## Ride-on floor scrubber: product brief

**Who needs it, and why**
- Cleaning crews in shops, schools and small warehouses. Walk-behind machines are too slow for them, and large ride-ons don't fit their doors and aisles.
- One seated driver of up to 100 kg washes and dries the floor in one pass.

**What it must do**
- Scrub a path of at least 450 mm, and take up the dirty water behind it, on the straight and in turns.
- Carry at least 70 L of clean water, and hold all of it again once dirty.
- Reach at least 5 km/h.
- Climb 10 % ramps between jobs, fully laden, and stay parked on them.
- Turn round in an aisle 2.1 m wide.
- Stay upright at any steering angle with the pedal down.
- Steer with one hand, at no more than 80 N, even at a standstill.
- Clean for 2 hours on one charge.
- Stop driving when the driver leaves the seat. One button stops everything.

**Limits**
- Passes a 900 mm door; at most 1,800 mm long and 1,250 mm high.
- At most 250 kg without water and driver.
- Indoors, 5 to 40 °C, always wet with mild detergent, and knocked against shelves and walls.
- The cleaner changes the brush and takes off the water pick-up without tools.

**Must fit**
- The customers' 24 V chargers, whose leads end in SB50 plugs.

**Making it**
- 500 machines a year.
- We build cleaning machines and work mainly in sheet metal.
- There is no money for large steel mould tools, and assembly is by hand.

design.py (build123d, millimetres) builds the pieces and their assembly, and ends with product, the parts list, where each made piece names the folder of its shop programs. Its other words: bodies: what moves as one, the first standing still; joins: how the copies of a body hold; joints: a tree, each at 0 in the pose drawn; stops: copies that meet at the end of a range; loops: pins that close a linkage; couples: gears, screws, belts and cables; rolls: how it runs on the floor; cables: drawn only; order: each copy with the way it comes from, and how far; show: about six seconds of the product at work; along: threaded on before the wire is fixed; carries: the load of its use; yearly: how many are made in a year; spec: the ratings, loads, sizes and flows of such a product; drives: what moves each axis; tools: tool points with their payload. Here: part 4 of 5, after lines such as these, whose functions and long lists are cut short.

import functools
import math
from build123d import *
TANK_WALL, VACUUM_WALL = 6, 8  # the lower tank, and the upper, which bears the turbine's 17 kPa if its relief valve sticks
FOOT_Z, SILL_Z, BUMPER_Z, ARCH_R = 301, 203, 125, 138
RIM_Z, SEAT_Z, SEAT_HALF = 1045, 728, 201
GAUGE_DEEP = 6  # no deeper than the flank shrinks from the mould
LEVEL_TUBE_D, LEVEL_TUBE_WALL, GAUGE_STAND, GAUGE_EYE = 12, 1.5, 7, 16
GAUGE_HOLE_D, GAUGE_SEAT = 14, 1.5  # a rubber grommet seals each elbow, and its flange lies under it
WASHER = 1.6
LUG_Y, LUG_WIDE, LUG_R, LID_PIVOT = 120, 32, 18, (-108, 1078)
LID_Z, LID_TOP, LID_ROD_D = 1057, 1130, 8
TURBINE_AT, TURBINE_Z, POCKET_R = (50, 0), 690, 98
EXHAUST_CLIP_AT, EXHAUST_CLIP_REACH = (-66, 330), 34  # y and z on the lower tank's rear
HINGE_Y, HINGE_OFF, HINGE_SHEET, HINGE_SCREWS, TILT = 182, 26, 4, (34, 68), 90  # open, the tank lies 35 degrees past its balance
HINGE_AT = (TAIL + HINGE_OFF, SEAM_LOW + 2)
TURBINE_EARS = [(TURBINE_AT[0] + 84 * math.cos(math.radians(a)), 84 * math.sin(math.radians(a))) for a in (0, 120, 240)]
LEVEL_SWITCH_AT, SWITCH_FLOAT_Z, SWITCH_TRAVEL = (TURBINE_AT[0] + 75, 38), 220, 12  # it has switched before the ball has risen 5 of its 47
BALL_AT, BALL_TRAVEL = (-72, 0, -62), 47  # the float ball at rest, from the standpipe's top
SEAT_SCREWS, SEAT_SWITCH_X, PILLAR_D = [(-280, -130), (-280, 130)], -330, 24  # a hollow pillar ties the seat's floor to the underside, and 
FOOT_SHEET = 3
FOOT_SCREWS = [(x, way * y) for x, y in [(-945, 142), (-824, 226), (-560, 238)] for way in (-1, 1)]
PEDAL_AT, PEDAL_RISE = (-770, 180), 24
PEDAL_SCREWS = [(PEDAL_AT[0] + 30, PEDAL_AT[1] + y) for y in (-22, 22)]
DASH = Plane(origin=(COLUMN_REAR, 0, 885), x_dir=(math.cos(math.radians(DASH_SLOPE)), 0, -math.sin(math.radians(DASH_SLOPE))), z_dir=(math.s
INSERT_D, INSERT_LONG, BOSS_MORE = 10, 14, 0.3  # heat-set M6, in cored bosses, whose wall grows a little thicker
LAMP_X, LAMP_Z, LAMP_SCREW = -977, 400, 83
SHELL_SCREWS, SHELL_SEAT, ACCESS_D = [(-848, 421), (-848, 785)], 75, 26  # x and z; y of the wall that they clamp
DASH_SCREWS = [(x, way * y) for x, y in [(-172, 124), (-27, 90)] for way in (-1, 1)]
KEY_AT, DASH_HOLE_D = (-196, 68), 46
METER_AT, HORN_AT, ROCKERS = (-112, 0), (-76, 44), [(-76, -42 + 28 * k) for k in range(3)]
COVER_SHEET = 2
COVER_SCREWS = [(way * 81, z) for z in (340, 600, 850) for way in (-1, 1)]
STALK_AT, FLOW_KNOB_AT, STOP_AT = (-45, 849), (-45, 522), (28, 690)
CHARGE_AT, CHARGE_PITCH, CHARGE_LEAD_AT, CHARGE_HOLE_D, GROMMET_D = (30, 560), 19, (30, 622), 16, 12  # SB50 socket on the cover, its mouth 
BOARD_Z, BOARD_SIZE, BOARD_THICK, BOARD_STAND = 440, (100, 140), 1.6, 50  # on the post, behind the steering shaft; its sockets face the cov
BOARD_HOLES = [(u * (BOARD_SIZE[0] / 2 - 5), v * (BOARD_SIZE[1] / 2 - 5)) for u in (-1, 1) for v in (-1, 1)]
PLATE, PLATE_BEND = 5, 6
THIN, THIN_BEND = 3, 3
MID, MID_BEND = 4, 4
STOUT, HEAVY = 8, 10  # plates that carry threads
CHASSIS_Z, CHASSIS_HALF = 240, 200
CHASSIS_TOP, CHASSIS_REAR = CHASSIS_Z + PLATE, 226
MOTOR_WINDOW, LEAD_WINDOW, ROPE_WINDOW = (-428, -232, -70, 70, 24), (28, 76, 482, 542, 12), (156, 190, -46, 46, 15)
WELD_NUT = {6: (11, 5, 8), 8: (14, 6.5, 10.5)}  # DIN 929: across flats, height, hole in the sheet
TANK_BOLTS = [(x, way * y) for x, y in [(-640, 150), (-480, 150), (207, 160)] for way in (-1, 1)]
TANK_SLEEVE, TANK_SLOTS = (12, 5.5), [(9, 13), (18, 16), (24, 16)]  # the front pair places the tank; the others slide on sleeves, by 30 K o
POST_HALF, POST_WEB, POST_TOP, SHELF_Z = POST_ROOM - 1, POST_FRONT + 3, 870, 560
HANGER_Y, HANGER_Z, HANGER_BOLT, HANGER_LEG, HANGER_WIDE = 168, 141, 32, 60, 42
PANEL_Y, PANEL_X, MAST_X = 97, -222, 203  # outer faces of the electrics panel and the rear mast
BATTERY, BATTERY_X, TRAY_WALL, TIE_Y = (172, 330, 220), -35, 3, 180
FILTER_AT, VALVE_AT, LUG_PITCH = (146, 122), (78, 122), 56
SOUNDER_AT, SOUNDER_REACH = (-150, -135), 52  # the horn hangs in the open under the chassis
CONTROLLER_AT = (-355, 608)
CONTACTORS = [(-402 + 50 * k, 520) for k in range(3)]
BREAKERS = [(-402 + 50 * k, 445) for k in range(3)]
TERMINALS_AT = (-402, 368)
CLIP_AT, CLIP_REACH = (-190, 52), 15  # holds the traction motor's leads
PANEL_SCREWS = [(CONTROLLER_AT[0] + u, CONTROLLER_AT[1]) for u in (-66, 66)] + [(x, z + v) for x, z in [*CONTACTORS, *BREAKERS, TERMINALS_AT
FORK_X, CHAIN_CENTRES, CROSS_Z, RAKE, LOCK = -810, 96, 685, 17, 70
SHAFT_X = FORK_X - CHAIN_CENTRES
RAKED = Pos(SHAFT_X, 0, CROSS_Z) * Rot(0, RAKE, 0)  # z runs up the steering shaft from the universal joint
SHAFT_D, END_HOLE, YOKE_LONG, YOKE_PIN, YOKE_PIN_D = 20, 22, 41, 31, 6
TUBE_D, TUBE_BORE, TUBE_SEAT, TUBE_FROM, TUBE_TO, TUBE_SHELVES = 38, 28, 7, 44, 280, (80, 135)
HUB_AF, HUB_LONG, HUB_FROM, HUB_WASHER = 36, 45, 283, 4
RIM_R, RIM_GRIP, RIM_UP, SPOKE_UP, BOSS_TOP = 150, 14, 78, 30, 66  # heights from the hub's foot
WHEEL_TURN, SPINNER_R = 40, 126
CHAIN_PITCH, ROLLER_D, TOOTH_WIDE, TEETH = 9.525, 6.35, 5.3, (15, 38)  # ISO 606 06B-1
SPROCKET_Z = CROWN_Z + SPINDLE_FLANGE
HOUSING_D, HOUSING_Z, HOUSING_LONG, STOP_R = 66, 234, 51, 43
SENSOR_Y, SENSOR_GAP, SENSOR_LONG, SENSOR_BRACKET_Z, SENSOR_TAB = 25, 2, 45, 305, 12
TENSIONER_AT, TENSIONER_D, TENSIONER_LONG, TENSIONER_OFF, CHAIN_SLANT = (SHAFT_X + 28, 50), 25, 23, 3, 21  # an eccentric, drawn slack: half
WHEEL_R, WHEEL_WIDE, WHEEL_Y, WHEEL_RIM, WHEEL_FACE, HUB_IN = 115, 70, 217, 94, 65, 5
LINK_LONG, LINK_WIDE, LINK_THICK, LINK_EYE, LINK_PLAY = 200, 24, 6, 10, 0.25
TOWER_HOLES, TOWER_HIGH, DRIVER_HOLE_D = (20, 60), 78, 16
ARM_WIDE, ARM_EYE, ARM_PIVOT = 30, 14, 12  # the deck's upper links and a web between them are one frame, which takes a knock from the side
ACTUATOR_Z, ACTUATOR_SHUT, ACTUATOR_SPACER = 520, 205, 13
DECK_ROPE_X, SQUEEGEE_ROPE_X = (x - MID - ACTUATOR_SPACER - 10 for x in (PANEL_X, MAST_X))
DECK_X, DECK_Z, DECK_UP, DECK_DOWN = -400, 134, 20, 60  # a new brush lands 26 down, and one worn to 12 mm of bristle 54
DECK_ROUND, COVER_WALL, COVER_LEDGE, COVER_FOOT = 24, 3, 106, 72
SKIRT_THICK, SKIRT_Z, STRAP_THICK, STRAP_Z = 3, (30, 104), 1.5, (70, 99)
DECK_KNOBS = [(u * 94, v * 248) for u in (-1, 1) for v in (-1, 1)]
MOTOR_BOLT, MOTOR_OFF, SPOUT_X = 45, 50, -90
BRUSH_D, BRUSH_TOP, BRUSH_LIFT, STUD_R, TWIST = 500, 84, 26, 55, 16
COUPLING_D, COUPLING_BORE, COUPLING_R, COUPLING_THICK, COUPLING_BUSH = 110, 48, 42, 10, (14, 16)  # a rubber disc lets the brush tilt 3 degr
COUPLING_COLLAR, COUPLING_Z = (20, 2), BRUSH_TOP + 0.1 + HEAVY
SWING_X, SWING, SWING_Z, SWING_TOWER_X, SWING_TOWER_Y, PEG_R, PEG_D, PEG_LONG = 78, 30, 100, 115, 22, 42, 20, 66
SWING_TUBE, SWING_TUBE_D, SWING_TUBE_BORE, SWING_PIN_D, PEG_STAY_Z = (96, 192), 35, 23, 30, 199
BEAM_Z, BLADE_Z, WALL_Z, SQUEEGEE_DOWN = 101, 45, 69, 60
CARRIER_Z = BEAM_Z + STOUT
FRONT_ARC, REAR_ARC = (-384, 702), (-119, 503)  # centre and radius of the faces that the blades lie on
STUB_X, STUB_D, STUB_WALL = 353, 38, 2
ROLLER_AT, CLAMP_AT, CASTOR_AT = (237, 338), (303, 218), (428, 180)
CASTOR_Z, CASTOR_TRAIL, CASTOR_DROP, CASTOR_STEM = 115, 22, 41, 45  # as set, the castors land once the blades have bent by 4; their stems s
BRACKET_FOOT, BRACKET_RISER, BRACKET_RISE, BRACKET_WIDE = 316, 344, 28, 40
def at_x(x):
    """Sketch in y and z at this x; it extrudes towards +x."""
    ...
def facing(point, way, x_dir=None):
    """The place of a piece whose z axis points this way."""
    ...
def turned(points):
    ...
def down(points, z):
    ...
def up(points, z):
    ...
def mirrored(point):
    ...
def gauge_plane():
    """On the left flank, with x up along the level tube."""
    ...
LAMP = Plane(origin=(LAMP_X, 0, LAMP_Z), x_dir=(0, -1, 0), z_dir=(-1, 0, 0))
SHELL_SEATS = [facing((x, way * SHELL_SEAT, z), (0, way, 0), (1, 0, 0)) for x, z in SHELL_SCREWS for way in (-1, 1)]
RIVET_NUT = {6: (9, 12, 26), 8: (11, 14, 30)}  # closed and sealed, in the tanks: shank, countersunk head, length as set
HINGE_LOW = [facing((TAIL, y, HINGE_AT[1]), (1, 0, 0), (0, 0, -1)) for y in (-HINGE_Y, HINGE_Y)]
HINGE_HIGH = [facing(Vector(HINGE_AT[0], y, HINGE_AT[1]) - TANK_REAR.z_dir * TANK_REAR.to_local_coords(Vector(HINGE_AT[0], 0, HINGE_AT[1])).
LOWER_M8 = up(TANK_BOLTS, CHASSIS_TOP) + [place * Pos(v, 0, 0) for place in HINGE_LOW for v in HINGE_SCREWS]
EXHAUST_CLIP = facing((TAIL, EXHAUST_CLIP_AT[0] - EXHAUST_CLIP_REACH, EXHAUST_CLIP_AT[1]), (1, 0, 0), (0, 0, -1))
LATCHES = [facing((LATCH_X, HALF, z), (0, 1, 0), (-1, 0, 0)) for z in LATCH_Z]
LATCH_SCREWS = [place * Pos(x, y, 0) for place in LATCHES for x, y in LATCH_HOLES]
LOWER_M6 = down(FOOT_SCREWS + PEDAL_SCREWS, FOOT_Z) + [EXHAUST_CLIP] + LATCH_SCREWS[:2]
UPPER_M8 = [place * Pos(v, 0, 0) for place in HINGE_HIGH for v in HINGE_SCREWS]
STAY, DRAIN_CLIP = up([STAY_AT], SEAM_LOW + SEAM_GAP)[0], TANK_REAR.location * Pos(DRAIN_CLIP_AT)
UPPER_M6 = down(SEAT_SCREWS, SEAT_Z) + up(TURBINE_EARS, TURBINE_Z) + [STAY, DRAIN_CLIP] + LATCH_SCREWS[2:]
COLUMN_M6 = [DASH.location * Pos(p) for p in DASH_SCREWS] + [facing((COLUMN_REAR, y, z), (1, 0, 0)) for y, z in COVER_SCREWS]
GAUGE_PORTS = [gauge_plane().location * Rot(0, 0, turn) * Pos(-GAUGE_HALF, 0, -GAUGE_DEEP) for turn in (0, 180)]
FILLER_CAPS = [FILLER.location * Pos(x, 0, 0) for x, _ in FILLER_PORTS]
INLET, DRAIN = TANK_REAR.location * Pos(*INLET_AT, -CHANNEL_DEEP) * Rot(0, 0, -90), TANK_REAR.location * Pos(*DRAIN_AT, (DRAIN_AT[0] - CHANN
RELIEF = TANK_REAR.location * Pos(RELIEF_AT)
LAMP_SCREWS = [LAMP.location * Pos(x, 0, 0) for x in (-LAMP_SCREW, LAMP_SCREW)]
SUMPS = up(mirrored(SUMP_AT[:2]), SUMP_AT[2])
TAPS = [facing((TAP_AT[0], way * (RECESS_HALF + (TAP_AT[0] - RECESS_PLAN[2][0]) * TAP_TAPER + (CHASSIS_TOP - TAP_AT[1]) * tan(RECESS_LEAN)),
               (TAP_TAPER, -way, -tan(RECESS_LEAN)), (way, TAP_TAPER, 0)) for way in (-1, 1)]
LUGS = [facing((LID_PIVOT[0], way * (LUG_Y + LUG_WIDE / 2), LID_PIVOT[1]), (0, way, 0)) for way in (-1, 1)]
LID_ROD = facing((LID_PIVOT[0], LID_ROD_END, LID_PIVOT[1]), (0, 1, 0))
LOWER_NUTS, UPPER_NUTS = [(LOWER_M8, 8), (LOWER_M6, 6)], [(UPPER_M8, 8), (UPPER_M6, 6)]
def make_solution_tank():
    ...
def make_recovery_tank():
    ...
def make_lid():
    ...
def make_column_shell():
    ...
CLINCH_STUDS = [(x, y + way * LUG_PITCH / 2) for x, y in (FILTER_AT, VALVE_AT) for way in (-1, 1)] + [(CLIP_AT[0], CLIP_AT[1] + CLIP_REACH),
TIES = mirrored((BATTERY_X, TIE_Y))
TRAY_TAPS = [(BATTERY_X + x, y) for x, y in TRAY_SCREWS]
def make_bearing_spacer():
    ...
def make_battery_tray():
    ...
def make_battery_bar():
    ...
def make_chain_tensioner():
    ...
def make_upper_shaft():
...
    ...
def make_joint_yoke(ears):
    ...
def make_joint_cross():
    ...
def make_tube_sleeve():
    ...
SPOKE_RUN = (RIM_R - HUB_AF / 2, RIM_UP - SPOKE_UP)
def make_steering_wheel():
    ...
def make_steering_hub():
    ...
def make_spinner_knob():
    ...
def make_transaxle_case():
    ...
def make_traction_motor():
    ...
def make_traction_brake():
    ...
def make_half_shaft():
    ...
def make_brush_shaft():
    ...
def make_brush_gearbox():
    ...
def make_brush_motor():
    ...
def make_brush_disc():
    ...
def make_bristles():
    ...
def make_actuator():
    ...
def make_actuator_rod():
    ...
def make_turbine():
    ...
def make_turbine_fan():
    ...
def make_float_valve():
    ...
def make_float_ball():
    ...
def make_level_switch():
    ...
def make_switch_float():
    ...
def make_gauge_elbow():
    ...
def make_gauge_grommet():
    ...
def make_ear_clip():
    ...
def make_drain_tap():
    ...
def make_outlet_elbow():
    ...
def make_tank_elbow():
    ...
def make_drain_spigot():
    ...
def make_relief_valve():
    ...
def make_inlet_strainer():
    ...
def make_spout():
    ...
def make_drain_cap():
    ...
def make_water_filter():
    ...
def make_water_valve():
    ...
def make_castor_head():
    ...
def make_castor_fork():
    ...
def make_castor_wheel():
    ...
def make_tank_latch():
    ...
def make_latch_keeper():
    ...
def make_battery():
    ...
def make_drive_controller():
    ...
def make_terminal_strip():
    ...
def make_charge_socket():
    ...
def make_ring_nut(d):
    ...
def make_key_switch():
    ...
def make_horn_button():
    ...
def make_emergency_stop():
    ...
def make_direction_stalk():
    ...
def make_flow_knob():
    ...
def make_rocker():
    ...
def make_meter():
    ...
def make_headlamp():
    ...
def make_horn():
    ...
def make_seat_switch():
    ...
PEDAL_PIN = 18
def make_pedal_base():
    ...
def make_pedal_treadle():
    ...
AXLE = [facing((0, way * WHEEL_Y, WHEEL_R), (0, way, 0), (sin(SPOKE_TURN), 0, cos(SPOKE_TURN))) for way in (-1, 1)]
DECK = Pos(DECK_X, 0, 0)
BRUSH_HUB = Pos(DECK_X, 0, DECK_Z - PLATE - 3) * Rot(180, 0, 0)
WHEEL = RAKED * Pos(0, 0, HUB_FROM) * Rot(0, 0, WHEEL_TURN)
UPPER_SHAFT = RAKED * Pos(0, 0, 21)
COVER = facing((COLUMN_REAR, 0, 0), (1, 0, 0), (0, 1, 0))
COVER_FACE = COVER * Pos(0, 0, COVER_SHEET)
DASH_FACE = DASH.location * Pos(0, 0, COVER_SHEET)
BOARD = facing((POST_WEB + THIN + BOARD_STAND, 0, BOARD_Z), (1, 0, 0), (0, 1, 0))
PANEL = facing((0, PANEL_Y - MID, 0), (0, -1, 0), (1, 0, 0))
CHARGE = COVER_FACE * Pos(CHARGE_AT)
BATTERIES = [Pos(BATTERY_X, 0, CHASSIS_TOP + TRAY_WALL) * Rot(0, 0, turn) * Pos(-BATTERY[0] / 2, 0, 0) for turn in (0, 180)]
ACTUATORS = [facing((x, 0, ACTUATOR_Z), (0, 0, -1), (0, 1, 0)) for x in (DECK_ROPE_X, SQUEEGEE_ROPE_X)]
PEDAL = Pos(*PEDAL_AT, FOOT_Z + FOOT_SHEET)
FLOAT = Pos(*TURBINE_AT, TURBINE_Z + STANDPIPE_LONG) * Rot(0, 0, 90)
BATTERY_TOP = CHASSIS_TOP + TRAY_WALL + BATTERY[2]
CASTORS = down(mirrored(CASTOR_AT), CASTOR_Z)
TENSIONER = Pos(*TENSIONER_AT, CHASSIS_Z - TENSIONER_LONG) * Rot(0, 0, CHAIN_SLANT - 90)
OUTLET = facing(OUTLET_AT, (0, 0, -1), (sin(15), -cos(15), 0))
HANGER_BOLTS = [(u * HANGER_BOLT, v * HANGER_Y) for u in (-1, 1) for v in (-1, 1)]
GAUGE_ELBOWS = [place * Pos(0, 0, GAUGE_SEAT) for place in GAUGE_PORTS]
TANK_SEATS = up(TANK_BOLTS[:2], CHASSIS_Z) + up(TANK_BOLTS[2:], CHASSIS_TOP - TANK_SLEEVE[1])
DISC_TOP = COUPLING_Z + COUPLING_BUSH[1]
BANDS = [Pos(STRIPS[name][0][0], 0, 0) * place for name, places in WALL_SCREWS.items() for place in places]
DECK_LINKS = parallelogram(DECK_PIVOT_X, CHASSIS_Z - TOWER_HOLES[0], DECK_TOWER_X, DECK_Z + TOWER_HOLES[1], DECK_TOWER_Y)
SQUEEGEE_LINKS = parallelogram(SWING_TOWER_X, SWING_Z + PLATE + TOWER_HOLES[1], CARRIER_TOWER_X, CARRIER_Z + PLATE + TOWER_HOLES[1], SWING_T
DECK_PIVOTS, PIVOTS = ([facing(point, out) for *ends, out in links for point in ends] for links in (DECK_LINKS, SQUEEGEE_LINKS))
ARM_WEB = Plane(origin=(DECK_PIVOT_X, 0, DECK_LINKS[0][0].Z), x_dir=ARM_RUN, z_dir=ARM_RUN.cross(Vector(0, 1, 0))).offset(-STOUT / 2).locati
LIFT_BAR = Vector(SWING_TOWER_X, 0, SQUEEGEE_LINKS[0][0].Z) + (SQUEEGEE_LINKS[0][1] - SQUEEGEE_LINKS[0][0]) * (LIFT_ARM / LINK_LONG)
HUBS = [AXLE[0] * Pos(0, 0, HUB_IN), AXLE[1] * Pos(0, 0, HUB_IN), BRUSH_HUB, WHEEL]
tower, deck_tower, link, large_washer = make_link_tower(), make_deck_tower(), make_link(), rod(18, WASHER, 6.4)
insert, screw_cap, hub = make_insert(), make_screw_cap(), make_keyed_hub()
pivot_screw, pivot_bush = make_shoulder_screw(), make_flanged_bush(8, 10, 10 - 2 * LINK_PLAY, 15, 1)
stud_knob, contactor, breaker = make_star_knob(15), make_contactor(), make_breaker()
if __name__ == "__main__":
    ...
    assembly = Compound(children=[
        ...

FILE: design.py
        Pos(SHAFT_X, 0, SPROCKET_Z + TOOTH_WIDE / 2) * make_chain(),  # Chain-1
        TENSIONER * Pos(-TENSIONER_OFF, 0, 0) * make_chain_tensioner(),  # Chain tensioner-1
        TENSIONER * Pos(0, 0, -WASHER) * large_washer,  # Tensioner washer-1
        TENSIONER * Pos(0, 0, -WASHER) * Rot(180, 0, 0) * make_hex_bolt(6, 30),  # Tensioner bolt-1
        Pos(SHAFT_X, 0, CROSS_Z) * Rot(180, 0, 0) * make_joint_yoke(90),  # Lower yoke-1
        RAKED * make_joint_cross(),  # Joint cross-1
        RAKED * make_joint_yoke(0),  # Upper yoke-1
        *[place * rod(6, 36, 3.6) for place in (facing((SHAFT_X - 18, 0, CROSS_Z - YOKE_PIN), (1, 0, 0)), RAKED * facing((-18, 0, YOKE_PIN), (1, 0, 0)))],  # Yoke pin
        UPPER_SHAFT * make_upper_shaft(),  # Upper shaft-1
        *[RAKED * Pos(0, 0, s) * make_bearing_ring(6804, False) for s in (TUBE_FROM, TUBE_TO - 7)],  # Tube bearing outer
        *[RAKED * Pos(0, 0, s) * make_bearing_ring(6804, True) for s in (TUBE_FROM, TUBE_TO - 7)],  # Tube bearing inner
        RAKED * Pos(0, 0, TUBE_FROM + TUBE_SEAT) * make_bearing_spacer(),  # Bearing spacer-1
        *[RAKED * Pos(0, 0, s) * rod(23.5, 3, 20.1) for s in (YOKE_LONG, TUBE_TO)],  # Shaft ring
        RAKED * Pos(0, 0, TUBE_TO - 56) * make_tube_sleeve(),  # Tube sleeve-1
        *[place * hub for place in HUBS[:3]],  # Keyed hub
        *[place * make_key(HUB_LONG / 2 - 0.5, 32) for place in HUBS],  # Hub key
        *[place * Pos(0, 0, HUB_LONG) * rod(30, HUB_WASHER, 8.4) for place in HUBS],  # Hub washer
        *[place * Pos(0, 0, HUB_LONG + HUB_WASHER) * make_hex_bolt(8, 16) for place in HUBS],  # Hub bolt
        WHEEL * make_steering_hub(),  # Steering hub-1
        WHEEL * make_steering_wheel(),  # Steering wheel-1
        WHEEL * Pos(0, 0, BOSS_TOP) * make_steering_cap(),  # Steering cap-1
        WHEEL * Rot(0, 0, -90) * Pos(SPINNER_R, 0, SPOKE_UP + (SPINNER_R - HUB_AF / 2) * SPOKE_RUN[1] / SPOKE_RUN[0]) * make_spinner_knob(),  # Spinner knob-1

        Pos(0, 0, WHEEL_R) * make_transaxle_case(),  # Transaxle case-1
        Pos(0, 0, WHEEL_R) * make_traction_motor(),  # Traction motor-1
        Pos(0, 0, WHEEL_R) * make_traction_brake(),  # Traction brake-1
        *[place * make_half_shaft() for place in HUBS[:2]],  # Half shaft
        *[place * make_hex_bolt(10, 30) for place in up(HANGER_BOLTS, HANGER_Z - 10)],  # Transaxle bolt
        *[place * make_lock_nut(10) for place in down(HANGER_BOLTS, HANGER_Z + PLATE)],  # Transaxle nut
        *[place * make_wheel_centre() for place in AXLE],  # Wheel centre
        *[place * make_tyre() for place in AXLE],  # Tyre
        *[place * Pos(0, 0, WHEEL_FACE) * make_wheel_cap() for place in AXLE],  # Wheel cap

        *[facing(a + out * (1 + LINK_PLAY), out, b - a) * make_deck_arm() for a, b, out in DECK_LINKS[:2]],  # Deck arm
        ARM_WEB * make_arm_web(),  # Arm web-1
        *[facing(a + out * (ARM_PIVOT / 2), out, b - a) * make_level_link() for a, b, out in DECK_LINKS[2:]],  # Level link
        *[place * Pos(0, 0, LINK_PLAY) * make_flanged_bush(ARM_PIVOT, ARM_EYE, ARM_PIVOT - 2 * LINK_PLAY, 20, 1) for place in DECK_PIVOTS[:4]],  # Arm bush
        *[place * make_deck_pivot() for place in DECK_PIVOTS],  # Deck pivot
        *[facing(a + out * (1 + LINK_PLAY), out, b - a) * link for a, b, out in SQUEEGEE_LINKS[:2]],  # Link
        *[facing(a + out * 5, out, b - a) * make_pitch_link() for a, b, out in SQUEEGEE_LINKS[2:]],  # Pitch link
        *[place * Pos(0, 0, LINK_PLAY) * pivot_bush for place in PIVOTS[:4]],  # Link bush
        *[place * pivot_screw for place in PIVOTS],  # Pivot screw
        DECK * Pos(0, 0, DECK_Z - PLATE) * make_deck_plate(),  # Deck plate-1
        *[DECK * place * make_weld_nut(8) for place in up(DECK_NUTS, DECK_Z - PLATE)],  # Weld nut M8
        *[DECK * Rot(0, 0, turn) * make_deck_cover() for turn in (0, 180)],  # Deck cover
        *[DECK * Rot(0, 0, turn) * make_skirt() for turn in (0, 180)],  # Skirt
        *[DECK * Rot(0, 0, turn) * make_skirt_strap() for turn in (0, 180)],  # Skirt strap
        *[DECK * place * Pos(0, 0, SKIRT_THICK + STRAP_THICK) * make_button_screw(5, 16) for place in STRAP_SCREWS],  # Strap screw
        *[DECK * place * Pos(0, 0, -COVER_WALL - 0.2) * Rot(180, 0, 0) * make_lock_nut(5) for place in STRAP_SCREWS],  # Strap nut
        *[DECK * place * stud_knob for place in down(DECK_KNOBS, DECK_Z + COVER_WALL)],  # Deck knob
        DECK * Pos(0, 0, DECK_Z) * make_brush_gearbox(),  # Brush gearbox-1
        DECK * Pos(MOTOR_OFF, 0, DECK_Z) * make_brush_motor(),  # Brush motor-1
        BRUSH_HUB * make_brush_shaft(),  # Brush shaft-1
        *[DECK * place * make_hex_bolt(8, 16) for place in up(MOTOR_BOLTS, DECK_Z - PLATE)],  # Gearbox bolt
        DECK * Pos(0, 0, DISC_TOP) * make_hub_spider(),  # Hub spider-1
        DECK * Pos(0, 0, (COUPLING_Z + DISC_TOP - COUPLING_THICK) / 2) * make_coupling_disc(),  # Coupling disc-1
        *[DECK * place * make_coupling_bush() for place in down(DISC_BOLTS, COUPLING_Z)],  # Coupling bush
        *[DECK * place * make_button_screw(8, 25) for place in up(DISC_BOLTS[1::2], COUPLING_Z) + down(DISC_BOLTS[::2], DISC_TOP)],  # Coupling screw
        DECK * Pos(0, 0, COUPLING_Z - HEAVY) * make_drive_plate(),  # Drive plate-1
        *[DECK * place * pivot_screw for place in up(STUDS, COUPLING_Z - HEAVY)],  # Drive stud
        DECK * Pos(0, 0, BRUSH_TOP) * make_brush_disc(),  # Brush disc-1
        DECK * Pos(0, 0, BRUSH_TOP) * make_bristles(),  # Bristles-1
        DECK * Pos(SPOUT_X, 0, DECK_Z) * make_spout(),  # Spout-1
        DECK * Pos(SPOUT_X, 0, DECK_Z - PLATE) * make_ring_nut(16),  # Spout nut-1
        Pos(DECK_ROPE_X, 0, DECK_Z) * make_eye_bolt(),  # Lifting eye-1
        ACTUATORS[0] * make_actuator(),  # Actuator-1
        ACTUATORS[0] * Pos(0, 0, DECK_UP) * make_actuator_rod(),  # Actuator rod-1
        ACTUATORS[1] * make_actuator(),  # Squeegee actuator-1
        ACTUATORS[1] * make_actuator_rod(),  # Squeegee actuator rod-1
        *[facing((x - MID, 0, ACTUATOR_Z), (-1, 0, 0)) * rod(16, ACTUATOR_SPACER, 6.4) for x in (PANEL_X, MAST_X)],  # Actuator spacer
        *[facing((x, 0, ACTUATOR_Z), (1, 0, 0)) * make_hex_bolt(6, 45) for x in (PANEL_X, MAST_X)],  # Actuator bolt
        *[facing((x - 10, 0, ACTUATOR_Z), (-1, 0, 0)) * make_lock_nut(6) for x in (DECK_ROPE_X, SQUEEGEE_ROPE_X)],  # Actuator nut

        Pos(SWING_X, 0, SWING_TUBE[0]) * make_swing_tube(),  # Swing tube-1
        *[Pos(SWING_X, 0, z) * make_swing_plate() for z in (SWING_Z, SWING_Z + PLATE + TOWER_HIGH)],  # Swing plate
        *[place * make_flanged_bush(20, 23, 16.5, 30, 1.5) for place in (Pos(SWING_X, 0, SWING_TUBE[0] - 1.5), Pos(SWING_X, 0, SWING_TUBE[1] + 1.5) * Rot(180, 0, 0))],  # Swing bush
        Pos(SWING_X, 0, SWING_TUBE[0] - 3.8) * rod(30, 2, 8.4),  # Swing washer-1
        Pos(SWING_X, 0, SWING_TUBE[0] - 3.8) * Rot(180, 0, 0) * make_hex_bolt(8, 16),  # Swing bolt-1
        facing(LIFT_BAR - Vector(0, LIFT_BAR_LONG / 2, 0), (0, 1, 0), (0, 0, 1)) * make_lift_bar(),  # Lift bar-1
        *[facing(LIFT_BAR + Vector(0, way * (LIFT_BAR_LONG / 2 + LINK_THICK), 0), (0, way, 0)) * make_button_screw(6, 16) for way in (-1, 1)],  # Lift bar screw
        Pos(0, 0, CARRIER_Z) * make_squeegee_carrier(),  # Squeegee carrier-1
        Pos(0, 0, BEAM_Z) * make_squeegee_beam(),  # Squeegee beam-1
        Pos(FRONT_ARC[0], 0, 0) * make_front_wall(),  # Front wall-1
        Pos(REAR_ARC[0], 0, 0) * make_rear_wall(),  # Rear wall-1
        Pos(STUB_X, 0, CARRIER_Z) * make_suction_stub(),  # Suction stub-1
        Pos(FRONT_ARC[0], 0, 0) * make_front_blade(),  # Front blade-1
        Pos(REAR_ARC[0], 0, 0) * make_rear_blade(),  # Rear blade-1
        Pos(FRONT_ARC[0], 0, 0) * make_front_band(),  # Front band-1
        Pos(REAR_ARC[0], 0, 0) * make_rear_band(),  # Rear band-1
        *[place * make_countersunk_screw(5, 16) for place in BANDS],  # Band screw
        *[place * stud_knob for place in down(mirrored(CLAMP_AT), CARRIER_Z + PLATE)],  # Squeegee knob
        *[place * make_roller() for place in down(mirrored(ROLLER_AT), ROLLER_Z + 0.25)],  # Roller
        *[place * rod(12, ROLLER_SLEEVE, 8.4) for place in down(mirrored(ROLLER_AT), ROLLER_Z)],  # Roller sleeve
        *[place * rod(16, 1.6, 8.4) for z in (CARRIER_Z, ROLLER_Z + ROLLER_SLEEVE) for place in down(mirrored(ROLLER_AT), z)],  # Roller washer
        *[place * make_button_screw(8, 30) for place in down(mirrored(ROLLER_AT), ROLLER_Z + ROLLER_SLEEVE + WASHER)],  # Roller screw
        *[Pos(0, y, CARRIER_Z) * make_castor_bracket() for _, y in mirrored(CASTOR_AT)],  # Castor bracket
        *[place * make_button_screw(6, 10) for place in down(BRACKET_TAPS, CARRIER_Z + MID)],  # Bracket screw
        *[place * make_weld_nut(8) for place in up(mirrored(CASTOR_AT), CARRIER_Z + BRACKET_RISE)],  # Castor nut
        *[place * make_castor_head() for place in CASTORS],  # Castor head
        *[place * make_castor_fork() for place in CASTORS],  # Castor fork
        *[place * facing((CASTOR_TRAIL, 0, -CASTOR_DROP), (0, 1, 0)) * make_castor_wheel() for place in CASTORS],  # Castor wheel
        *[place * make_star_knob(0) for place in down(mirrored(CASTOR_AT), CARRIER_Z + BRACKET_RISE + MID)],  # Castor knob

        PANEL * Pos(CONTROLLER_AT) * Rot(0, 0, 90) * make_drive_controller(),  # Drive controller-1
        *[PANEL * Pos(p) * contactor for p in CONTACTORS],  # Contactor
        *[PANEL * Pos(p) * breaker for p in BREAKERS[:2]],  # Motor breaker
        PANEL * Pos(BREAKERS[2]) * breaker,  # Main breaker-1
        PANEL * Pos(TERMINALS_AT) * make_terminal_strip(),  # Fuse block-1
        *[PANEL * place * make_cap_screw(4, 8) for place in down(PANEL_SCREWS, 3)],  # Panel screw
        CHARGE * make_charge_socket(),  # Charge socket-1
        *[COVER_FACE * place * make_cap_screw(3, 25) for place in down(CHARGE_SCREWS, 16)],  # Socket screw
        *[COVER * place * make_lock_nut(3) for place in up(CHARGE_SCREWS, 0)],  # Socket nut
        Pos(0, 0, CHASSIS_Z) * make_edge_trim(MOTOR_WINDOW, PLATE),  # Chassis edge trim-1
        at_x(PANEL_X - MID).location * make_edge_trim(LEAD_WINDOW, MID),  # Panel edge trim-1
        facing((POST_WEB, 0, LAMP_Z), (-1, 0, 0)) * make_grommet(THIN),  # Post grommet-1
        Pos(*CLIP_AT, CHASSIS_Z) * make_cable_clip(),  # Cable clip-1
        Pos(*FILTER_AT, CHASSIS_Z) * make_water_filter(),  # Water filter-1
        Pos(*VALVE_AT, CHASSIS_Z) * make_water_valve(),  # Water valve-1
        Pos(*SOUNDER_AT, CHASSIS_Z) * make_horn(),  # Horn-1
        *[place * make_clinch_stud() for place in up(CLINCH_STUDS, CHASSIS_TOP)],  # Clinch stud
        *[place * rod(10, 1, 5.3) for place in up(CLINCH_STUDS, CHASSIS_Z - 4)],  # Lug washer
        *[place * make_lock_nut(5) for place in up(CLINCH_STUDS, CHASSIS_Z - 5)],  # Lug nut
        Pos(BATTERY_X, 0, CHASSIS_TOP) * make_battery_tray(),  # Battery tray-1
        *[place * make_countersunk_screw(4, 8) for place in down(TRAY_TAPS, CHASSIS_TOP + TRAY_WALL)],  # Tray screw
        *[place * make_battery() for place in BATTERIES],  # Battery
        Pos(BATTERY_X, 0, BATTERY_TOP) * make_battery_bar(),  # Battery bar-1
        *[place * turned([(0, 0), *shank(8, 260)]) for place in down(TIES, CHASSIS_Z + 248)],  # Tie rod
        *[place * make_lock_nut(8) for place in down(TIES, BATTERY_TOP + PLATE) + up(TIES, CHASSIS_Z)],  # Tie nut

        make_solution_tank(),  # Solution tank-1
        *[place * make_rivet_nut(8, TANK_WALL) for place in LOWER_M8],  # Rivet nut M8
        *[place * make_rivet_nut(6, TANK_WALL) for place in LOWER_M6],  # Rivet nut M6
        *[place * rod(*TANK_SLEEVE, 8.4) for place in up(TANK_BOLTS[2:], CHASSIS_TOP)],  # Tank sleeve
        *[place * rod(30, 2, 8.4) for place in TANK_SEATS],  # Tank washer
        *[place * Pos(0, 0, 2) * make_hex_bolt(8, 30) for place in TANK_SEATS],  # Tank bolt
        *[place * make_drain_tap() for place in TAPS],  # Drain tap
        *[place * make_sump_plug() for place in SUMPS],  # Sump plug
        FILLER_CAPS[0] * make_hose_cap(),  # Hose cap-1
        FILLER_CAPS[1] * Rot(0, 0, 30) * make_filler_cap(),  # Filler cap-1
        *[place * make_gauge_grommet() for place in GAUGE_PORTS],  # Gauge grommet
        *[place * make_gauge_elbow() for place in GAUGE_ELBOWS],  # Gauge elbow
        *[place * facing((15, 0, GAUGE_STAND), (1, 0, 0), (0, 0, 1)) * make_ear_clip() for place in GAUGE_ELBOWS],  # Ear clip
        gauge_plane().location * facing((-LEVEL_TUBE_LONG / 2, 0, GAUGE_SEAT + GAUGE_STAND - GAUGE_DEEP), (1, 0, 0)) * make_level_tube(),  # Level tube-1
        OUTLET * make_outlet_elbow(),  # Outlet elbow-1
        EXHAUST_CLIP * Rot(180, 0, 0) * Pos(0, -EXHAUST_CLIP_REACH, 0) * make_cable_clip(44, EXHAUST_CLIP_REACH, 6.4),  # Exhaust clip-1
        EXHAUST_CLIP * Pos(0, 0, 4) * make_button_screw(6, 25),  # Exhaust clip screw-1
        Pos(0, 0, FOOT_Z) * make_footplate(),  # Footplate-1
        *[place * large_washer for place in down(FOOT_SCREWS, FOOT_Z + FOOT_SHEET)],  # Footplate washer
        *[place * make_button_screw(6, 25) for place in down(FOOT_SCREWS, FOOT_Z + FOOT_SHEET + WASHER)],  # Footplate screw
        *[place * screw_cap for place in down(FOOT_SCREWS, FOOT_Z + FOOT_SHEET)],  # Orange cap
        PEDAL * make_pedal_base(),  # Pedal base-1
        PEDAL * Pos(0, 0, PEDAL_PIN) * Rot(0, PEDAL_RISE, 0) * make_pedal_treadle(),  # Pedal treadle-1
        *[place * make_button_screw(6, 25) for place in down(PEDAL_SCREWS, FOOT_Z + FOOT_SHEET + 4)],  # Pedal screw

        make_column_shell(),  # Column shell-1
        *[place * insert for place in COLUMN_M6],  # Insert M6
        *[place * Pos(0, 0, POST_HALF - SHELL_SEAT) * rod(10, SHELL_SEAT - POST_HALF, 6.4) for place in SHELL_SEATS],  # Shell sleeve
        *[place * large_washer for place in SHELL_SEATS],  # Shell washer
        *[place * Pos(0, 0, WASHER) * make_button_screw(6, 20) for place in SHELL_SEATS],  # Shell screw
        *[place * Pos(0, 0, 30.5) * make_hole_plug() for place in SHELL_SEATS[:2]],  # Hole plug
        LAMP.location * make_headlamp(),  # Headlamp-1
        LAMP.location * make_lamp_bezel(),  # Lamp bezel-1
        *[place * make_small_insert() for place in LAMP_SCREWS],  # Insert M4
        *[place * Pos(0, 0, BEZEL_HIGH) * make_button_screw(4, 20) for place in LAMP_SCREWS],  # Lamp screw
        DASH.location * make_dash_panel(),  # Dash panel-1
        DASH_FACE * Pos(TUBE_ON_DASH, 0) * make_grommet(COVER_SHEET, DASH_HOLE_D, TUBE_D - 1),  # Dash grommet-1
        *[DASH_FACE * Pos(p) * large_washer for p in DASH_SCREWS],  # Dash washer
        *[DASH_FACE * Pos(*p, WASHER) * make_button_screw(6, 12) for p in DASH_SCREWS],  # Dash screw
        *[DASH_FACE * Pos(p) * screw_cap for p in DASH_SCREWS],  # Red cap
        DASH_FACE * Pos(KEY_AT) * Rot(0, 0, -45) * make_key_switch(),  # Key switch-1
        DASH_FACE * Pos(HORN_AT) * make_horn_button(),  # Horn button-1
        DASH_FACE * Pos(METER_AT) * make_meter(),  # Battery meter-1
        *[DASH_FACE * Pos(p) * make_rocker() for p in ROCKERS],  # Rocker switch
        COVER * make_column_cover(),  # Column cover-1
        COVER_FACE * Pos(CHARGE_LEAD_AT) * make_grommet(COVER_SHEET, CHARGE_HOLE_D, 11),  # Cover grommet-1
        *[COVER_FACE * Pos(p) * large_washer for p in COVER_SCREWS],  # Cover washer
        *[COVER_FACE * Pos(*p, WASHER) * make_button_screw(6, 12) for p in COVER_SCREWS],  # Cover screw
        COVER_FACE * Pos(STALK_AT) * make_direction_stalk(),  # Direction stalk-1
        COVER_FACE * Pos(FLOW_KNOB_AT) * make_flow_knob(),  # Flow knob-1
        COVER_FACE * Pos(STOP_AT) * make_emergency_stop(),  # Emergency stop-1
        *[place * make_ring_nut(22) for place in (DASH.location * Pos(KEY_AT), COVER * Pos(STOP_AT))],  # Ring nut M22
        DASH.location * Pos(HORN_AT) * make_ring_nut(16),  # Ring nut M16-1
        COVER * Pos(STALK_AT) * make_ring_nut(12),  # Ring nut M12-1
        COVER * Pos(FLOW_KNOB_AT) * make_ring_nut(10),  # Ring nut M10-1
        *[BOARD * Pos(u, v, -BOARD_STAND) * make_standoff() for u, v in BOARD_HOLES],  # Standoff
        BOARD * make_control_board(),  # Control board-1
        *[BOARD * place * make_cap_screw(3, 6) for place in down(BOARD_HOLES, BOARD_THICK)],  # Board screw

        make_recovery_tank(),  # Recovery tank-1
        *[place * make_rivet_nut(8, VACUUM_WALL) for place in UPPER_M8],  # Long rivet nut M8
        *[place * make_rivet_nut(6, VACUUM_WALL) for place in UPPER_M6],  # Long rivet nut M6
        *[place * make_lower_hinge_leaf() for place in HINGE_LOW],  # Lower hinge leaf
        *[place * make_upper_hinge_leaf() for place in HINGE_HIGH],  # Upper hinge leaf
        *[place * Pos(v, 0, HINGE_SHEET) * rod(16, WASHER, 8.4) for place in HINGE_LOW + HINGE_HIGH for v in HINGE_SCREWS],  # Leaf washer
        *[place * Pos(v, 0, HINGE_SHEET + WASHER) * make_hex_bolt(8, 30) for place in HINGE_LOW + HINGE_HIGH for v in HINGE_SCREWS],  # Hinge screw
        *[facing((HINGE_AT[0], y + way * 23.6, HINGE_AT[1]), (0, way, 0)) * rod(22, 4.3, 10.4) for y in (-HINGE_Y, HINGE_Y) for way in (-1, 1)],  # Hinge washer
        *[facing((HINGE_AT[0], way * (HINGE_Y + 32), HINGE_AT[1]), (0, way, 0)) * make_hex_bolt(10, 80) for way in (-1, 1)],  # Hinge bolt
        *[facing((HINGE_AT[0], way * (HINGE_Y - 32), HINGE_AT[1]), (0, -way, 0)) * make_lock_nut(10) for way in (-1, 1)],  # Hinge nut
        Pos(*TURBINE_AT, TURBINE_Z - 7) * make_turbine_gasket(),  # Turbine gasket-1
        Pos(*TURBINE_AT, TURBINE_Z) * make_turbine(),  # Turbine-1
        Pos(*TURBINE_AT, TURBINE_Z) * make_turbine_fan(),  # Turbine fan-1
        *[place * make_cap_screw(6, 35) for place in up(TURBINE_EARS, TURBINE_Z - 16)],  # Turbine screw
        Pos(*TURBINE_AT, TURBINE_Z - 110) * make_muffler(),  # Muffler-1
        Pos(*TURBINE_AT, TURBINE_Z) * make_standpipe(),  # Standpipe-1
        FLOAT * make_float_valve(),  # Float valve-1
        FLOAT * Pos(BALL_AT) * make_float_ball(),  # Float ball-1
        Pos(*LEVEL_SWITCH_AT, TURBINE_Z) * make_level_switch(),  # Level switch-1
        Pos(*LEVEL_SWITCH_AT, TURBINE_Z + SWITCH_FLOAT_Z) * make_switch_float(),  # Switch float-1
        Pos(*LEVEL_SWITCH_AT, TURBINE_Z + VACUUM_WALL - 0.4) * rod(18, 2.4, 10),  # Switch seal-1
        Pos(*LEVEL_SWITCH_AT, TURBINE_Z) * make_ring_nut(10),  # Ring nut M10-2

        INLET * make_tank_elbow(),  # Tank elbow-1
        INLET * make_inlet_strainer(),  # Inlet strainer-1
        DRAIN * make_drain_spigot(),  # Drain spigot-1
        RELIEF * make_relief_valve(),  # Relief valve-1
        LATCHES[0] * make_tank_latch(),  # Tank latch-1
        LATCHES[1] * make_latch_keeper(),  # Latch keeper-1
        *[place * Pos(0, 0, 4) * make_button_screw(6, 25) for place in LATCH_SCREWS],  # Latch screw
        STAY * rod(18, 1.6, 6.4),  # Stay washer-1
        STAY * Pos(0, 0, 1.6) * make_button_screw(6, 20),  # Stay screw-1
        DRAIN_CLIP * make_drain_cap(),  # Drain cap-1
        DRAIN_CLIP * Pos(0, 0, 4) * make_button_screw(6, 25),  # Drain clip screw-1
        Pos(SEAT_SWITCH_X, 0, SEAT_Z) * make_seat_switch(),  # Seat switch-1
        Pos(0, 0, SEAT_Z) * make_seat_pad(),  # Seat pad-1
        *[place * rod(10, 6, 6.4) for place in down(SEAT_SCREWS, SEAT_Z)],  # Seat sleeve
        *[place * rod(18, 1.6, 6.4) for place in down(SEAT_SCREWS, SEAT_Z + 6)],  # Seat washer
        *[place * make_button_screw(6, 30) for place in down(SEAT_SCREWS, SEAT_Z + 7.6)],  # Seat screw
        Pos(0, 0, RIM_Z) * make_lid_gasket(),  # Lid gasket-1
        make_lid(),  # Lid-1
        *[place * make_lid_bush() for place in LUGS],  # Lid bush
        LUGS[1] * Pos(0, 0, -LUG_WIDE - 1.7) * rod(15, 0.4, LID_ROD_D - 0.25),  # Rod retainer-1
        LID_ROD * Pos(0, 0, -LID_ROD_LONG - 6) * make_lid_rod(),  # Lid rod-1
    ])


# ---- The product
def copies(name, first, last=None):
    """Name-1 to Name-first, or Name-first to Name-last."""
    return [f"{name}-{k}" for k in (range(first, last + 1) if last else range(1, first + 1))]


def ones(*names):
    return [f"{name}-1" for name in names]


def xyz(v):
    return [round(c, 4) for c in v]


def made(name, material, finish):
    return {name: {"folder": name.lower().replace(" ", "_"), "material": material, "finish": finish}}


def thread(d, start, end, male=False, fine=None):
    return {"male": male, "d": d, "pitch": fine or {3: 0.5, 4: 0.7, 5: 0.8, 6: 1, 8: 1.25, 10: 1.5, 20: 2.5}[d], "from": list(start), "to": list(end)}


def bought(what, material, finish, grams=None, *threads):
    return {"bought": what, "material": material, "finish": finish, **({"grams": grams} if grams else {}), **({"threads": list(threads)} if threads else {})}


STEEL, STRONG, STAINLESS, ROUND_BAR = "mild steel S235", "structural steel S355", "stainless steel 304", "steel C45"
GREY, RED, BLACK, BLACK_PAINT, ZINC = "#909294 plastic", "#c8172d plastic", "#1b1c1e plastic", "#1f2022 paint", "zinc steel"
RED_RUBBER, BLACK_RUBBER, ALLOY = "#b5303f rubber", "#1d1e20 rubber", "aluminium"
MADE = [
    (STRONG, BLACK_PAINT, ["Chassis plate", "Cross member", "Keel", "Axle hanger", "Hanger web", "Stop peg", "Peg stay", "Deck tower", "Deck arm", "Arm web"]),
    (STAINLESS, BLACK_PAINT, ["Swing pin"]),
    (STEEL, BLACK_PAINT, ["Post", "Bearing shelf", "Sensor bracket", "Tube shelf", "Steering tube", "Link tower", "Electrics panel", "Actuator mast",
                          "Fork", "Link", "Deck plate", "Swing tube", "Swing plate", "Squeegee carrier", "Battery bar",
                          "Dash panel", "Column cover", "Lower hinge leaf", "Upper hinge leaf"]),
    (STEEL, ZINC, ["Spindle housing", "Keyed hub", "Hub spider", "Drive plate", "Lift bar", "Steering cam", "Bearing spacer"]),
    (ROUND_BAR, ZINC, ["Fork spindle", "Upper shaft"]),
    (ROUND_BAR, "blackened steel", ["Lower shaft"]),
    (STAINLESS, "stainless steel", ["Footplate", "Skirt strap", "Squeegee beam", "Front wall", "Rear wall", "Suction stub", "Castor bracket", "Front band", "Rear band", "Lid rod"]),
    ("HDPE", GREY, ["Solution tank", "Recovery tank", "Column shell"]),
    ("HDPE", RED, ["Lid"]),
    ("ABS", BLACK, ["Deck cover", "Battery tray", "Lamp bezel"]),
    ("PP", RED, ["Steering cap"]),
    ("rubber EPDM", RED, ["Wheel cap", "Hose cap", "Filler cap"]),
    ("PA6-GF30", "#a9abad plastic", ["Wheel centre"]),
    ("acetal (POM)", RED, ["Roller"]),
    ("acetal (POM)", BLACK, ["Chain tensioner"]),
    ("PVC", "clear", ["Level tube"]),
    ("HDPE", BLACK, ["Standpipe"]),
    ("rubber NR", BLACK_RUBBER, ["Tyre"]),
    ("rubber NR", RED_RUBBER, ["Skirt", "Front blade", "Rear blade"]),
    ("foam", BLACK, ["Seat pad", "Lid gasket", "Turbine gasket", "Muffler"]),
    ("FR4", "green plastic", ["Control board"])]
# Every screw that has neither a lock nut nor a lock washer goes in with medium thread-locker. The ball bearings are sealed on both sides.
STANDARD = {"ISO4762 M3x6": ["Board screw"], "ISO4762 M6x12": ["Housing screw"], "ISO4762 M8x16": ["Lock dog"], "ISO4762 M8x20": ["Lock stop screw"],
            "ISO7380 M4x20": ["Lamp screw"], "ISO7380 M6x12": ["Dash screw", "Cover screw"], "ISO7380 M6x20": ["Shell screw"], "ISO7380 M8x20": ["Crown screw"], "ISO10642 M4x8": ["Tray screw"],
            "ISO4017 M6x45": ["Actuator bolt"], "ISO4017 M8x16": ["Spindle bolt", "Sprocket bolt"], "ISO4017 M10x30": ["Bearing bolt", "Transaxle bolt"], "ROD M8x260": ["Tie rod"],
            "ISO7040 M6": ["Actuator nut"], "ISO7040 M8": ["Tie nut", "Lock stop nut", "Lock dog nut"], "ISO7040 M10": ["Bearing nut", "Transaxle nut", "Hinge nut"], "ISO7040 M20": ["Front axle nut"],
            "ISO4035 M12x1": ["Sensor nut"], "ISO4026 M5x6": ["Cam set screw"], "ISO4026 M6x5": ["Bearing set screw"], "ISO4026 M6x6": ["Sprocket set screw"], "INSERT M4x8": ["Insert M4"],
            "BEARING 6205": ["Spindle bearing outer", "Spindle bearing inner"], "BEARING 6804": ["Tube bearing outer", "Tube bearing inner"]}
STANDARD_A2 = {"ISO4762 M3x25": ["Socket screw"], "ISO10511 M3": ["Socket nut"], "ISO4762 M4x8": ["Panel screw"], "ISO4762 M6x35": ["Turbine screw"], "STUD M5x18": ["Clinch stud"], "ISO10642 M5x16": ["Band screw"], "ISO7380 M5x16": ["Strap screw"],
               "ISO7380 M6x10": ["Bracket screw"], "ISO7380 M6x16": ["Lift bar screw"], "ISO7380 M6x20": ["Stay screw"], "ISO7380 M6x30": ["Seat screw"],
               "ISO7380 M6x25": ["Footplate screw", "Pedal screw", "Drain clip screw", "Exhaust clip screw", "Latch screw"], "ISO4017 M6x30": ["Tensioner bolt"], "ISO7380 M8x30": ["Roller screw"],
               "ISO4017 M8x16": ["Hub bolt", "Gearbox bolt", "Swing bolt"], "ISO4017 M8x30": ["Tank bolt", "Hinge screw"], "ISO7380 M8x25": ["Coupling screw"],
               "ISO7040 M5": ["Strap nut", "Lug nut"], "ISO7089 M5": ["Lug washer"], "ISO7089 M8": ["Roller washer", "Leaf washer"]}
TRANSAXLE = "transaxle motor 24 V 500 W, geared 19.75:1, with differential and 4 N m brake"
GEARMOTOR = "DC gear motor 24 V 550 W, 180 rpm"
ACTUATOR, SQUEEGEE_ACTUATOR = (f"electric linear actuator 24 V, {rating}, with end switches" for rating in ("500 N, 20 mm/s, stroke 80", "900 N, 10 mm/s, stroke 30"))
FRONT_WHEEL, CARDAN, UCFL = "polyurethane wheel 200 x 50 with sealed stainless ball bearings, bore 20", "universal joint DIN 808, bore 20", "oval flange bearing unit UCFL204"
BRUSH, CASTOR, PEDAL_UNIT = "disc brush 500 mm, three-lug twist lock with sprung catches", "swivel castor 50 mm, stem M8 x 45", "accelerator pedal with Hall sensor 0.5-4.5 V, idle switch 24 V and return spring"
COUPLING = "flexible disc coupling 110 x 10, corded rubber with six steel bushes for M8, 60 N m, 3 degrees"
FLOAT_UNIT, HANDWHEEL = "float shut-off with cage and lint mesh, for 50 mm pipe", "steering wheel 330 mm, polyurethane on a steel core, bore 20 with keyway"
VACUUM, LEVEL_UNIT = "three-stage tangential bypass vacuum motor 24 V 600 W, 17 kPa", "reed float switch 24 V on a stem, neck M10"
SHAFT_END = thread(8, (0, 0, HUB_LONG - 1), (0, 0, HUB_LONG - 21))
FINE = {22: 1.5, 16: 1, 12: 1, 10: 0.75}
NECK = {d: thread(d, (0, 0, 0), (0, 0, -12), True, pitch) for d, pitch in FINE.items()}
BOUGHT = {
    "Spindle sleeve": bought("spacer sleeve 25 x 32 x 21", "steel", ZINC),
    "Axle spacer": bought("spacer sleeve 20 x 28 x 20", "steel", ZINC),
    "Actuator spacer": bought("spacer sleeve 6.4 x 16 x 13", "steel", ZINC),
    "Seat sleeve": bought("spacer sleeve 6.4 x 10 x 6", "stainless steel", "stainless steel"),
    "Shell sleeve": bought("spacer sleeve 6.4 x 10 x 10", "stainless steel", "stainless steel"),
    "Tank sleeve": bought("spacer sleeve 8.4 x 12 x 5.5", "stainless steel", "stainless steel"),
    "Tank washer": bought("large washer 8.4 x 30 x 2, A2", "stainless steel", "stainless steel"),
    "Standoff": bought("hexagon spacer M3 x 50, male and female", "steel", ZINC, None, thread(3, (0, 0, 0), (0, 0, -5), True), thread(3, (0, 0, BOARD_STAND), (0, 0, BOARD_STAND - 8))),
    "Roller sleeve": bought("spacer sleeve 8.4 x 12 x 20", "stainless steel", "stainless steel"),
    "Housing washer": bought("serrated lock washer 6.4 x 10 x 1", "spring steel", "blackened steel"),
    **{f"Weld nut M{d}": bought(f"hexagon weld nut DIN 929 M{d}", "steel", BLACK_PAINT, None, thread(d, (0, 0, high), (0, 0, -1))) for d, (_, high, _) in WELD_NUT.items()},
    "Front axle": bought("hexagon bolt ISO 4014 M20 x 140", "steel", ZINC, None, thread(20, (0, 0, -94), (0, 0, -140), True)),
    "Hinge bolt": bought("hexagon bolt ISO 4014 M10 x 80", "stainless steel", "stainless steel", None, thread(10, (0, 0, -54), (0, 0, -80), True)),
    "Shaft ring": bought("spacer ring 20 x 23.5 x 3", "steel", ZINC),
    **{name: bought("large washer 8.4 x 30 x 2", "steel", ZINC) for name in ("Spindle washer", "Swing washer", "Sprocket washer")},
    "Hub washer": bought("shaft end washer 8.4 x 30 x 4", "steel", ZINC),
    **{name: bought("large washer ISO 7093, 6.4 x 18 x 1.6", "stainless steel", "stainless steel") for name in ("Shell washer", "Seat washer", "Stay washer", "Footplate washer", "Dash washer", "Cover washer", "Tensioner washer")},
    "Sprocket key": bought("parallel key ISO 773, 6 x 6 x 20", "steel", "steel"),
    "Hub key": bought("parallel key ISO 773, 6 x 6 x 32", "steel", "steel"),
    "Yoke pin": bought("spring pin ISO 8752, 6 x 36", "spring steel", "blackened steel"),
    "Large sprocket": bought("plate sprocket 06B-1, 38 teeth, bored and drilled", "steel", "blackened steel", None, thread(8, (STOP_R, 0, TOOTH_WIDE), (STOP_R, 0, 0))),
    "Small sprocket": bought("sprocket 06B-1, 15 teeth, bore 20 with keyway and set screw", "steel", "blackened steel", 141, thread(6, (0, 17, -12), (0, 10, -12))),
    "Chain": bought("roller chain 06B-1, 48 pitches", "steel", "blackened steel", 190),
    "Front wheel": bought(FRONT_WHEEL, "cast iron", "grey paint", 2972),
    "Front tyre": bought(FRONT_WHEEL, "polyurethane", BLACK_RUBBER, 392),
    "Front wheel bearings": bought(FRONT_WHEEL, "stainless steel", "stainless steel", 246),
    "Flange bearing": bought(UCFL, "cast iron", "blue paint", 388),
    "Flange bearing ring": bought(UCFL, "steel", "steel", 72, thread(6, (14.1, 0, 29.2), (10, 0, 29.2))),
    **{name: bought(CARDAN, "steel", "blackened steel") for name in ("Lower yoke", "Joint cross", "Upper yoke")},
    "Tube sleeve": bought("ribbed rubber sleeve for 38 mm tube", "rubber", BLACK_RUBBER),
    "Steering wheel": bought(HANDWHEEL, "foam", BLACK, 900),
    "Steering hub": bought(HANDWHEEL, "steel", ZINC, 240),
    "Spinner knob": bought("steering spinner knob with clamp", "ABS", BLACK, 110),
    "Transaxle case": bought(TRANSAXLE, "aluminium", ALLOY, 6500),
    "Traction motor": bought(TRANSAXLE, "steel", BLACK_PAINT, 4300),
    "Traction brake": bought(TRANSAXLE, "steel", ZINC, 900),
    "Half shaft": bought(TRANSAXLE, "steel", "steel", 400, SHAFT_END),
    "Link bush": bought("flanged plain bush 8 x 10 x 9.5", "acetal (POM)", "#d9d3b4 plastic"),
    "Pitch link": bought("turnbuckle link, 200 mm centres, with left and right M8 rod ends, PTFE-lined, and lock nuts", "stainless steel", "stainless steel", 170),
    "Level link": bought("turnbuckle link, 200 mm centres, with left and right M12 rod ends, PTFE-lined, and lock nuts", "stainless steel", "stainless steel", 340),
    "Arm bush": bought("flanged composite bush 12 x 14 x 11.5", "bronze", "bronze"),
    "Deck pivot": bought("shoulder screw ISO 7379, 12 x 12, M10", "stainless steel", "stainless steel", None, thread(10, (0, 0, -3.7), (0, 0, -16), True)),
    "Coupling disc": bought(COUPLING, "rubber", BLACK_RUBBER),
    "Coupling bush": bought(COUPLING, "steel", ZINC),
    "Swing bush": bought("flanged composite bush 20 x 23 x 16.5", "bronze", "bronze"),
    **{name: bought("shoulder screw ISO 7379, 8 x 10, M6", "stainless steel", "stainless steel", None, thread(6, (0, 0, -2.6), (0, 0, -11), True)) for name in ("Pivot screw", "Drive stud")},
    **{name: bought("star knob 50 with stud M8 x 15", "PA6", RED, 32, thread(8, (0, 0, 0), (0, 0, -15), True)) for name in ("Deck knob", "Squeegee knob")},
    "Castor knob": bought("star knob 50 with through bush M8", "PA6", RED, 28, thread(8, (0, 0, 0), (0, 0, 26))),
    "Castor nut": bought("hexagon weld nut DIN 929 M8, A2", "stainless steel", "stainless steel", None, thread(8, (0, 0, WELD_NUT[8][1]), (0, 0, -1))),
    "Brush gearbox": bought(GEARMOTOR, "aluminium", ALLOY, 2600, *(thread(8, (x, y, 0), (x, y, 16)) for x, y in MOTOR_BOLTS)),
    "Brush motor": bought(GEARMOTOR, "steel", BLACK_PAINT, 5600),
    "Brush shaft": bought(GEARMOTOR, "steel", "steel", 300, SHAFT_END),
    "Brush disc": bought(BRUSH, "PP", BLACK, 1700),
    "Bristles": bought(BRUSH, "PP", "#d8d8d2 plastic", 800),
    "Spout": bought("bulkhead hose tail 13 mm, M16 x 1", "brass", "brass", None, NECK[16]),
    "Spout nut": bought("ring nut M16 x 1", "brass", "nickel", None, thread(16, (0, 0, 0), (0, 0, -4), False, FINE[16])),
    "Lifting eye": bought("eye bolt DIN 580 M8", "steel", ZINC, 60, thread(8, (0, 0, 0), (0, 0, -13), True)),
    "Actuator": bought(ACTUATOR, "aluminium", ALLOY, 723),
    "Actuator rod": bought(ACTUATOR, "stainless steel", "stainless steel", 277),
    "Squeegee actuator": bought(SQUEEGEE_ACTUATOR, "aluminium", ALLOY, 723),
    "Squeegee actuator rod": bought(SQUEEGEE_ACTUATOR, "stainless steel", "stainless steel", 277),
    "Turn sensor": bought("inductive proximity switch M12 x 1, 24 V, PNP, makes at 4 mm", "brass", "nickel", 25, thread(12, (0, 0, 0), (0, 0, SENSOR_LONG - 8), True, 1)),
    "Castor head": bought(CASTOR, "steel", ZINC, 34, thread(8, (0, 0, 0), (0, 0, CASTOR_STEM), True)),
    "Castor fork": bought(CASTOR, "steel", ZINC, 57),
    "Castor wheel": bought(CASTOR, "polyurethane", "#8c8e90 plastic", 32),
    "Drive controller": bought("brushed motor drive controller 24 V 70 A, with brake output, interlock and slow-speed inputs and throttle fault band", "aluminium", ALLOY, 600),
    "Contactor": bought("contactor 24 V 100 A, coil 24 V 0.4 A", "PA6", BLACK, 220),
    "Motor breaker": bought("thermal circuit breaker 24 V 30 A, SAE J553 type II, resets when its load is switched off", "PA6", BLACK, 70),
    "Main breaker": bought("thermal circuit breaker 24 V 100 A", "PA6", BLACK, 70),
    "Charge socket": bought("battery connector SB50, 24 V 50 A", "PC", RED, 45),
    "Horn": bought("disc horn 24 V 1.5 A, 72 mm, 105 dB at 2 m, splashproof", "steel", BLACK_PAINT, 170),
    "Chassis edge trim": bought("rubber edge trim for 5 mm sheet", "rubber", BLACK_RUBBER),
    "Panel edge trim": bought("rubber edge trim for 4 mm sheet", "rubber", BLACK_RUBBER),
    "Post grommet": bought("push-in rubber grommet, bore 8, for a 12 mm hole in 3 mm sheet", "rubber", BLACK_RUBBER),
    "Cover grommet": bought("push-in rubber grommet, bore 11, for a 16 mm hole in 2 mm sheet", "rubber", BLACK_RUBBER),
    "Dash grommet": bought("push-in rubber grommet, bore 37, for a 46 mm hole in 2 mm sheet", "rubber", BLACK_RUBBER),
    "Exhaust clip": bought("nylon P-clip 44 mm, 12 wide, M6", "PA6", BLACK),
    "Cable clip": bought("nylon P-clip 15 mm, 12 wide, M5", "PA6", BLACK),
    "Water filter": bought("bowl filter with shut-off tap, 13 mm hose tails", "PP", "#d8d8d2 plastic", 90),
    "Water valve": bought("solenoid valve 24 V 8 W, normally closed, 13 mm hose tails", "PA6", BLACK, 160),
    "Battery": bought("sealed AGM deep-cycle lead battery 12 V 100 Ah, M8 terminals", "lead", "#3a3c3f plastic", 33000),
    **{f"{name} M{d}": {**bought(f"closed-end knurled rivet nut M{d} x {long}, countersunk and sealed, for a wall of {wall}, A2", "stainless steel", "stainless steel", None,
                                thread(d, (0, 0, -wall - 3), (0, 0, 1.5 - long))), "set": True}
       for name, wall in (("Rivet nut", TANK_WALL), ("Long rivet nut", VACUUM_WALL)) for d, (_, _, long) in RIVET_NUT.items()},
    "Insert M6": bought(f"knurled brass heat-set insert M6, {INSERT_D} x {INSERT_LONG}", "brass", "brass", None, thread(6, (0, 0, 0), (0, 0, -INSERT_LONG))),
    "Sump plug": bought("EPDM sealing plug for a 16 mm hole", "rubber", BLACK_RUBBER),
    "Drain tap": bought("weld-on quarter-turn drain tap with 13 mm hose tail", "HDPE", BLACK),
    "Gauge grommet": bought("EPDM top-hat tank grommet, bore 10, for a 14 mm hole", "rubber", "#85878a rubber"),
    "Gauge elbow": bought("push-in barbed tank elbow, 10 mm spigot, for 9 mm tube", "PP", "#85878a plastic"),
    "Ear clip": bought("stepless ear clip for 12 mm tube", "stainless steel", "stainless steel"),
    "Outlet elbow": bought("weld-on tank elbow for 13 mm hose", "HDPE", BLACK),
    "Tank elbow": bought("weld-on tank elbow for 38 mm hose", "HDPE", BLACK),
    "Drain spigot": bought("weld-on tank spigot for 38 mm hose, 10 degrees", "HDPE", BLACK),
    "Relief valve": bought("weld-on vacuum relief valve, bore 28, opens at 12 kPa", "HDPE", BLACK),
    "Tank latch": bought("toggle latch with two holes for M6", "stainless steel", "stainless steel"),
    "Latch keeper": bought("keeper for a toggle latch, with two holes for M6", "stainless steel", "stainless steel"),
    "Inlet strainer": bought("push-on debris basket for a 44 mm tank inlet", "PP", "#d8d8d2 plastic"),
    "Drain cap": bought("drain hose end 38 mm with plug and clip", "PP", BLACK, 60),
    "Orange cap": bought("push-on screw cap M6", "PP", "#f0501e plastic"),
    "Hole plug": bought("recessed rubber plug for a 26 mm hole", "rubber", "#8e1524 plastic"),
    "Red cap": bought("push-on screw cap M6", "PP", RED),
    "Pedal base": bought(PEDAL_UNIT, "PA6", BLACK, 380),
    "Pedal treadle": bought(PEDAL_UNIT, "PA6", BLACK, 170),
    "Headlamp": bought("LED headlamp 24 V 6 W", "PC", "chrome", 120),
    "Key switch": bought("key switch 22 mm, 24 V 10 A", "zinc", "chrome", 70, NECK[22]),
    "Horn button": bought("push button 16 mm, 24 V 3 A", "PA6", BLACK, None, NECK[16]),
    "Battery meter": bought("battery and hour meter 24 V, snap-in", "ABS", BLACK, 30),
    "Rocker switch": bought("rocker switch 24 V 6 A, snap-in 19.2 x 13", "PA6", BLACK),
    "Direction stalk": bought("three-position lever switch 24 V 5 A", "PA6", BLACK, None, NECK[12]),
    "Flow knob": bought("panel potentiometer 10 k with star knob", "PA6", RED, None, NECK[10]),
    "Emergency stop": bought("emergency stop 22 mm, two break contacts 24 V 10 A", "PA6", RED, 60, NECK[22]),
    **{f"Ring nut M{d}": bought(f"ring nut M{d} x {pitch}", "brass", "nickel", None, thread(d, (0, 0, 0), (0, 0, -4), False, pitch)) for d, pitch in FINE.items()},
    "Fuse block": bought("junction block, nine three-tier terminals, 24 V, with blade fuses of 15 A for the controls and 30 A for the charger", "PA6", BLACK, 70),
    "Hinge washer": bought("nylon spacer 10.4 x 22 x 4.3", "PA6", "#d8d8d2 plastic"),
    "Lid bush": bought("weld-in flanged bush 8.4 x 12 x 32", "HDPE", GREY),
    "Rod retainer": {**bought("push-on retaining washer for 8 mm rod", "stainless steel", "stainless steel"), "flexible": True},
    "Turbine": bought(VACUUM, "steel", ZINC, 2200),
    "Turbine fan": bought(VACUUM, "aluminium", ALLOY, 700),
    "Float valve": bought(FLOAT_UNIT, "PP", "#d8d8d2 plastic"),
    "Float ball": bought(FLOAT_UNIT, "PP", "#d8d8d2 plastic", 12),
    "Level switch": bought(LEVEL_UNIT, "PP", "#d8d8d2 plastic", None, NECK[10]),
    "Switch float": bought(LEVEL_UNIT, "PP", "#d8d8d2 plastic", 7),
    "Switch seal": bought("sealing washer 10 x 18, EPDM", "rubber", BLACK_RUBBER),
    "Seat switch": bought("seat occupancy switch 24 V, flat", "PP", BLACK)}

HUB_SET = lambda k: [f"{name}-{k}" for name in ("Keyed hub", "Hub key", "Hub washer", "Hub bolt")]
LINK_SET = lambda k: [f"Link-{k}", *copies("Link bush", 2 * k - 1, 2 * k)]
LOWER_RIVETS, UPPER_RIVETS = ([copy for places, d in nuts for copy in copies(f"{name} M{d}", len(places))] for name, nuts in (("Rivet nut", LOWER_NUTS), ("Long rivet nut", UPPER_NUTS)))
COLUMN_INSERTS = copies("Insert M6", len(COLUMN_M6))
PIVOTS_OF = lambda name, *numbers: [f"{name}-{k}" for k in numbers]
SIDES = ((1, "left"), (2, "right"))
BODIES = {
    "chassis": ["Chassis plate-1"],
    "steering wheel": [*ones("Upper shaft", "Upper yoke", "Steering hub", "Steering wheel", "Steering cap", "Spinner knob", "Bearing spacer"), "Yoke pin-2", *copies("Tube bearing inner", 2), *copies("Shaft ring", 2), *HUB_SET(4)[1:]],
    "joint cross": ["Joint cross-1"],
    "lower shaft": [*ones("Lower shaft", "Lower yoke", "Yoke pin", "Sprocket key", "Small sprocket", "Sprocket set screw", "Sprocket washer", "Sprocket bolt", "Steering cam", "Cam set screw"),
                    *copies("Flange bearing ring", 2), *copies("Bearing set screw", 2)],
    "fork": [*ones("Fork", "Fork spindle", "Spindle sleeve", "Spindle washer", "Spindle bolt", "Large sprocket", "Lock dog", "Lock dog nut", "Front wheel bearings", "Front axle", "Front axle nut"),
             *copies("Spindle bearing inner", 2), *copies("Crown screw", 4), *copies("Axle spacer", 2)],
    "front wheel": ones("Front wheel", "Front tyre"),
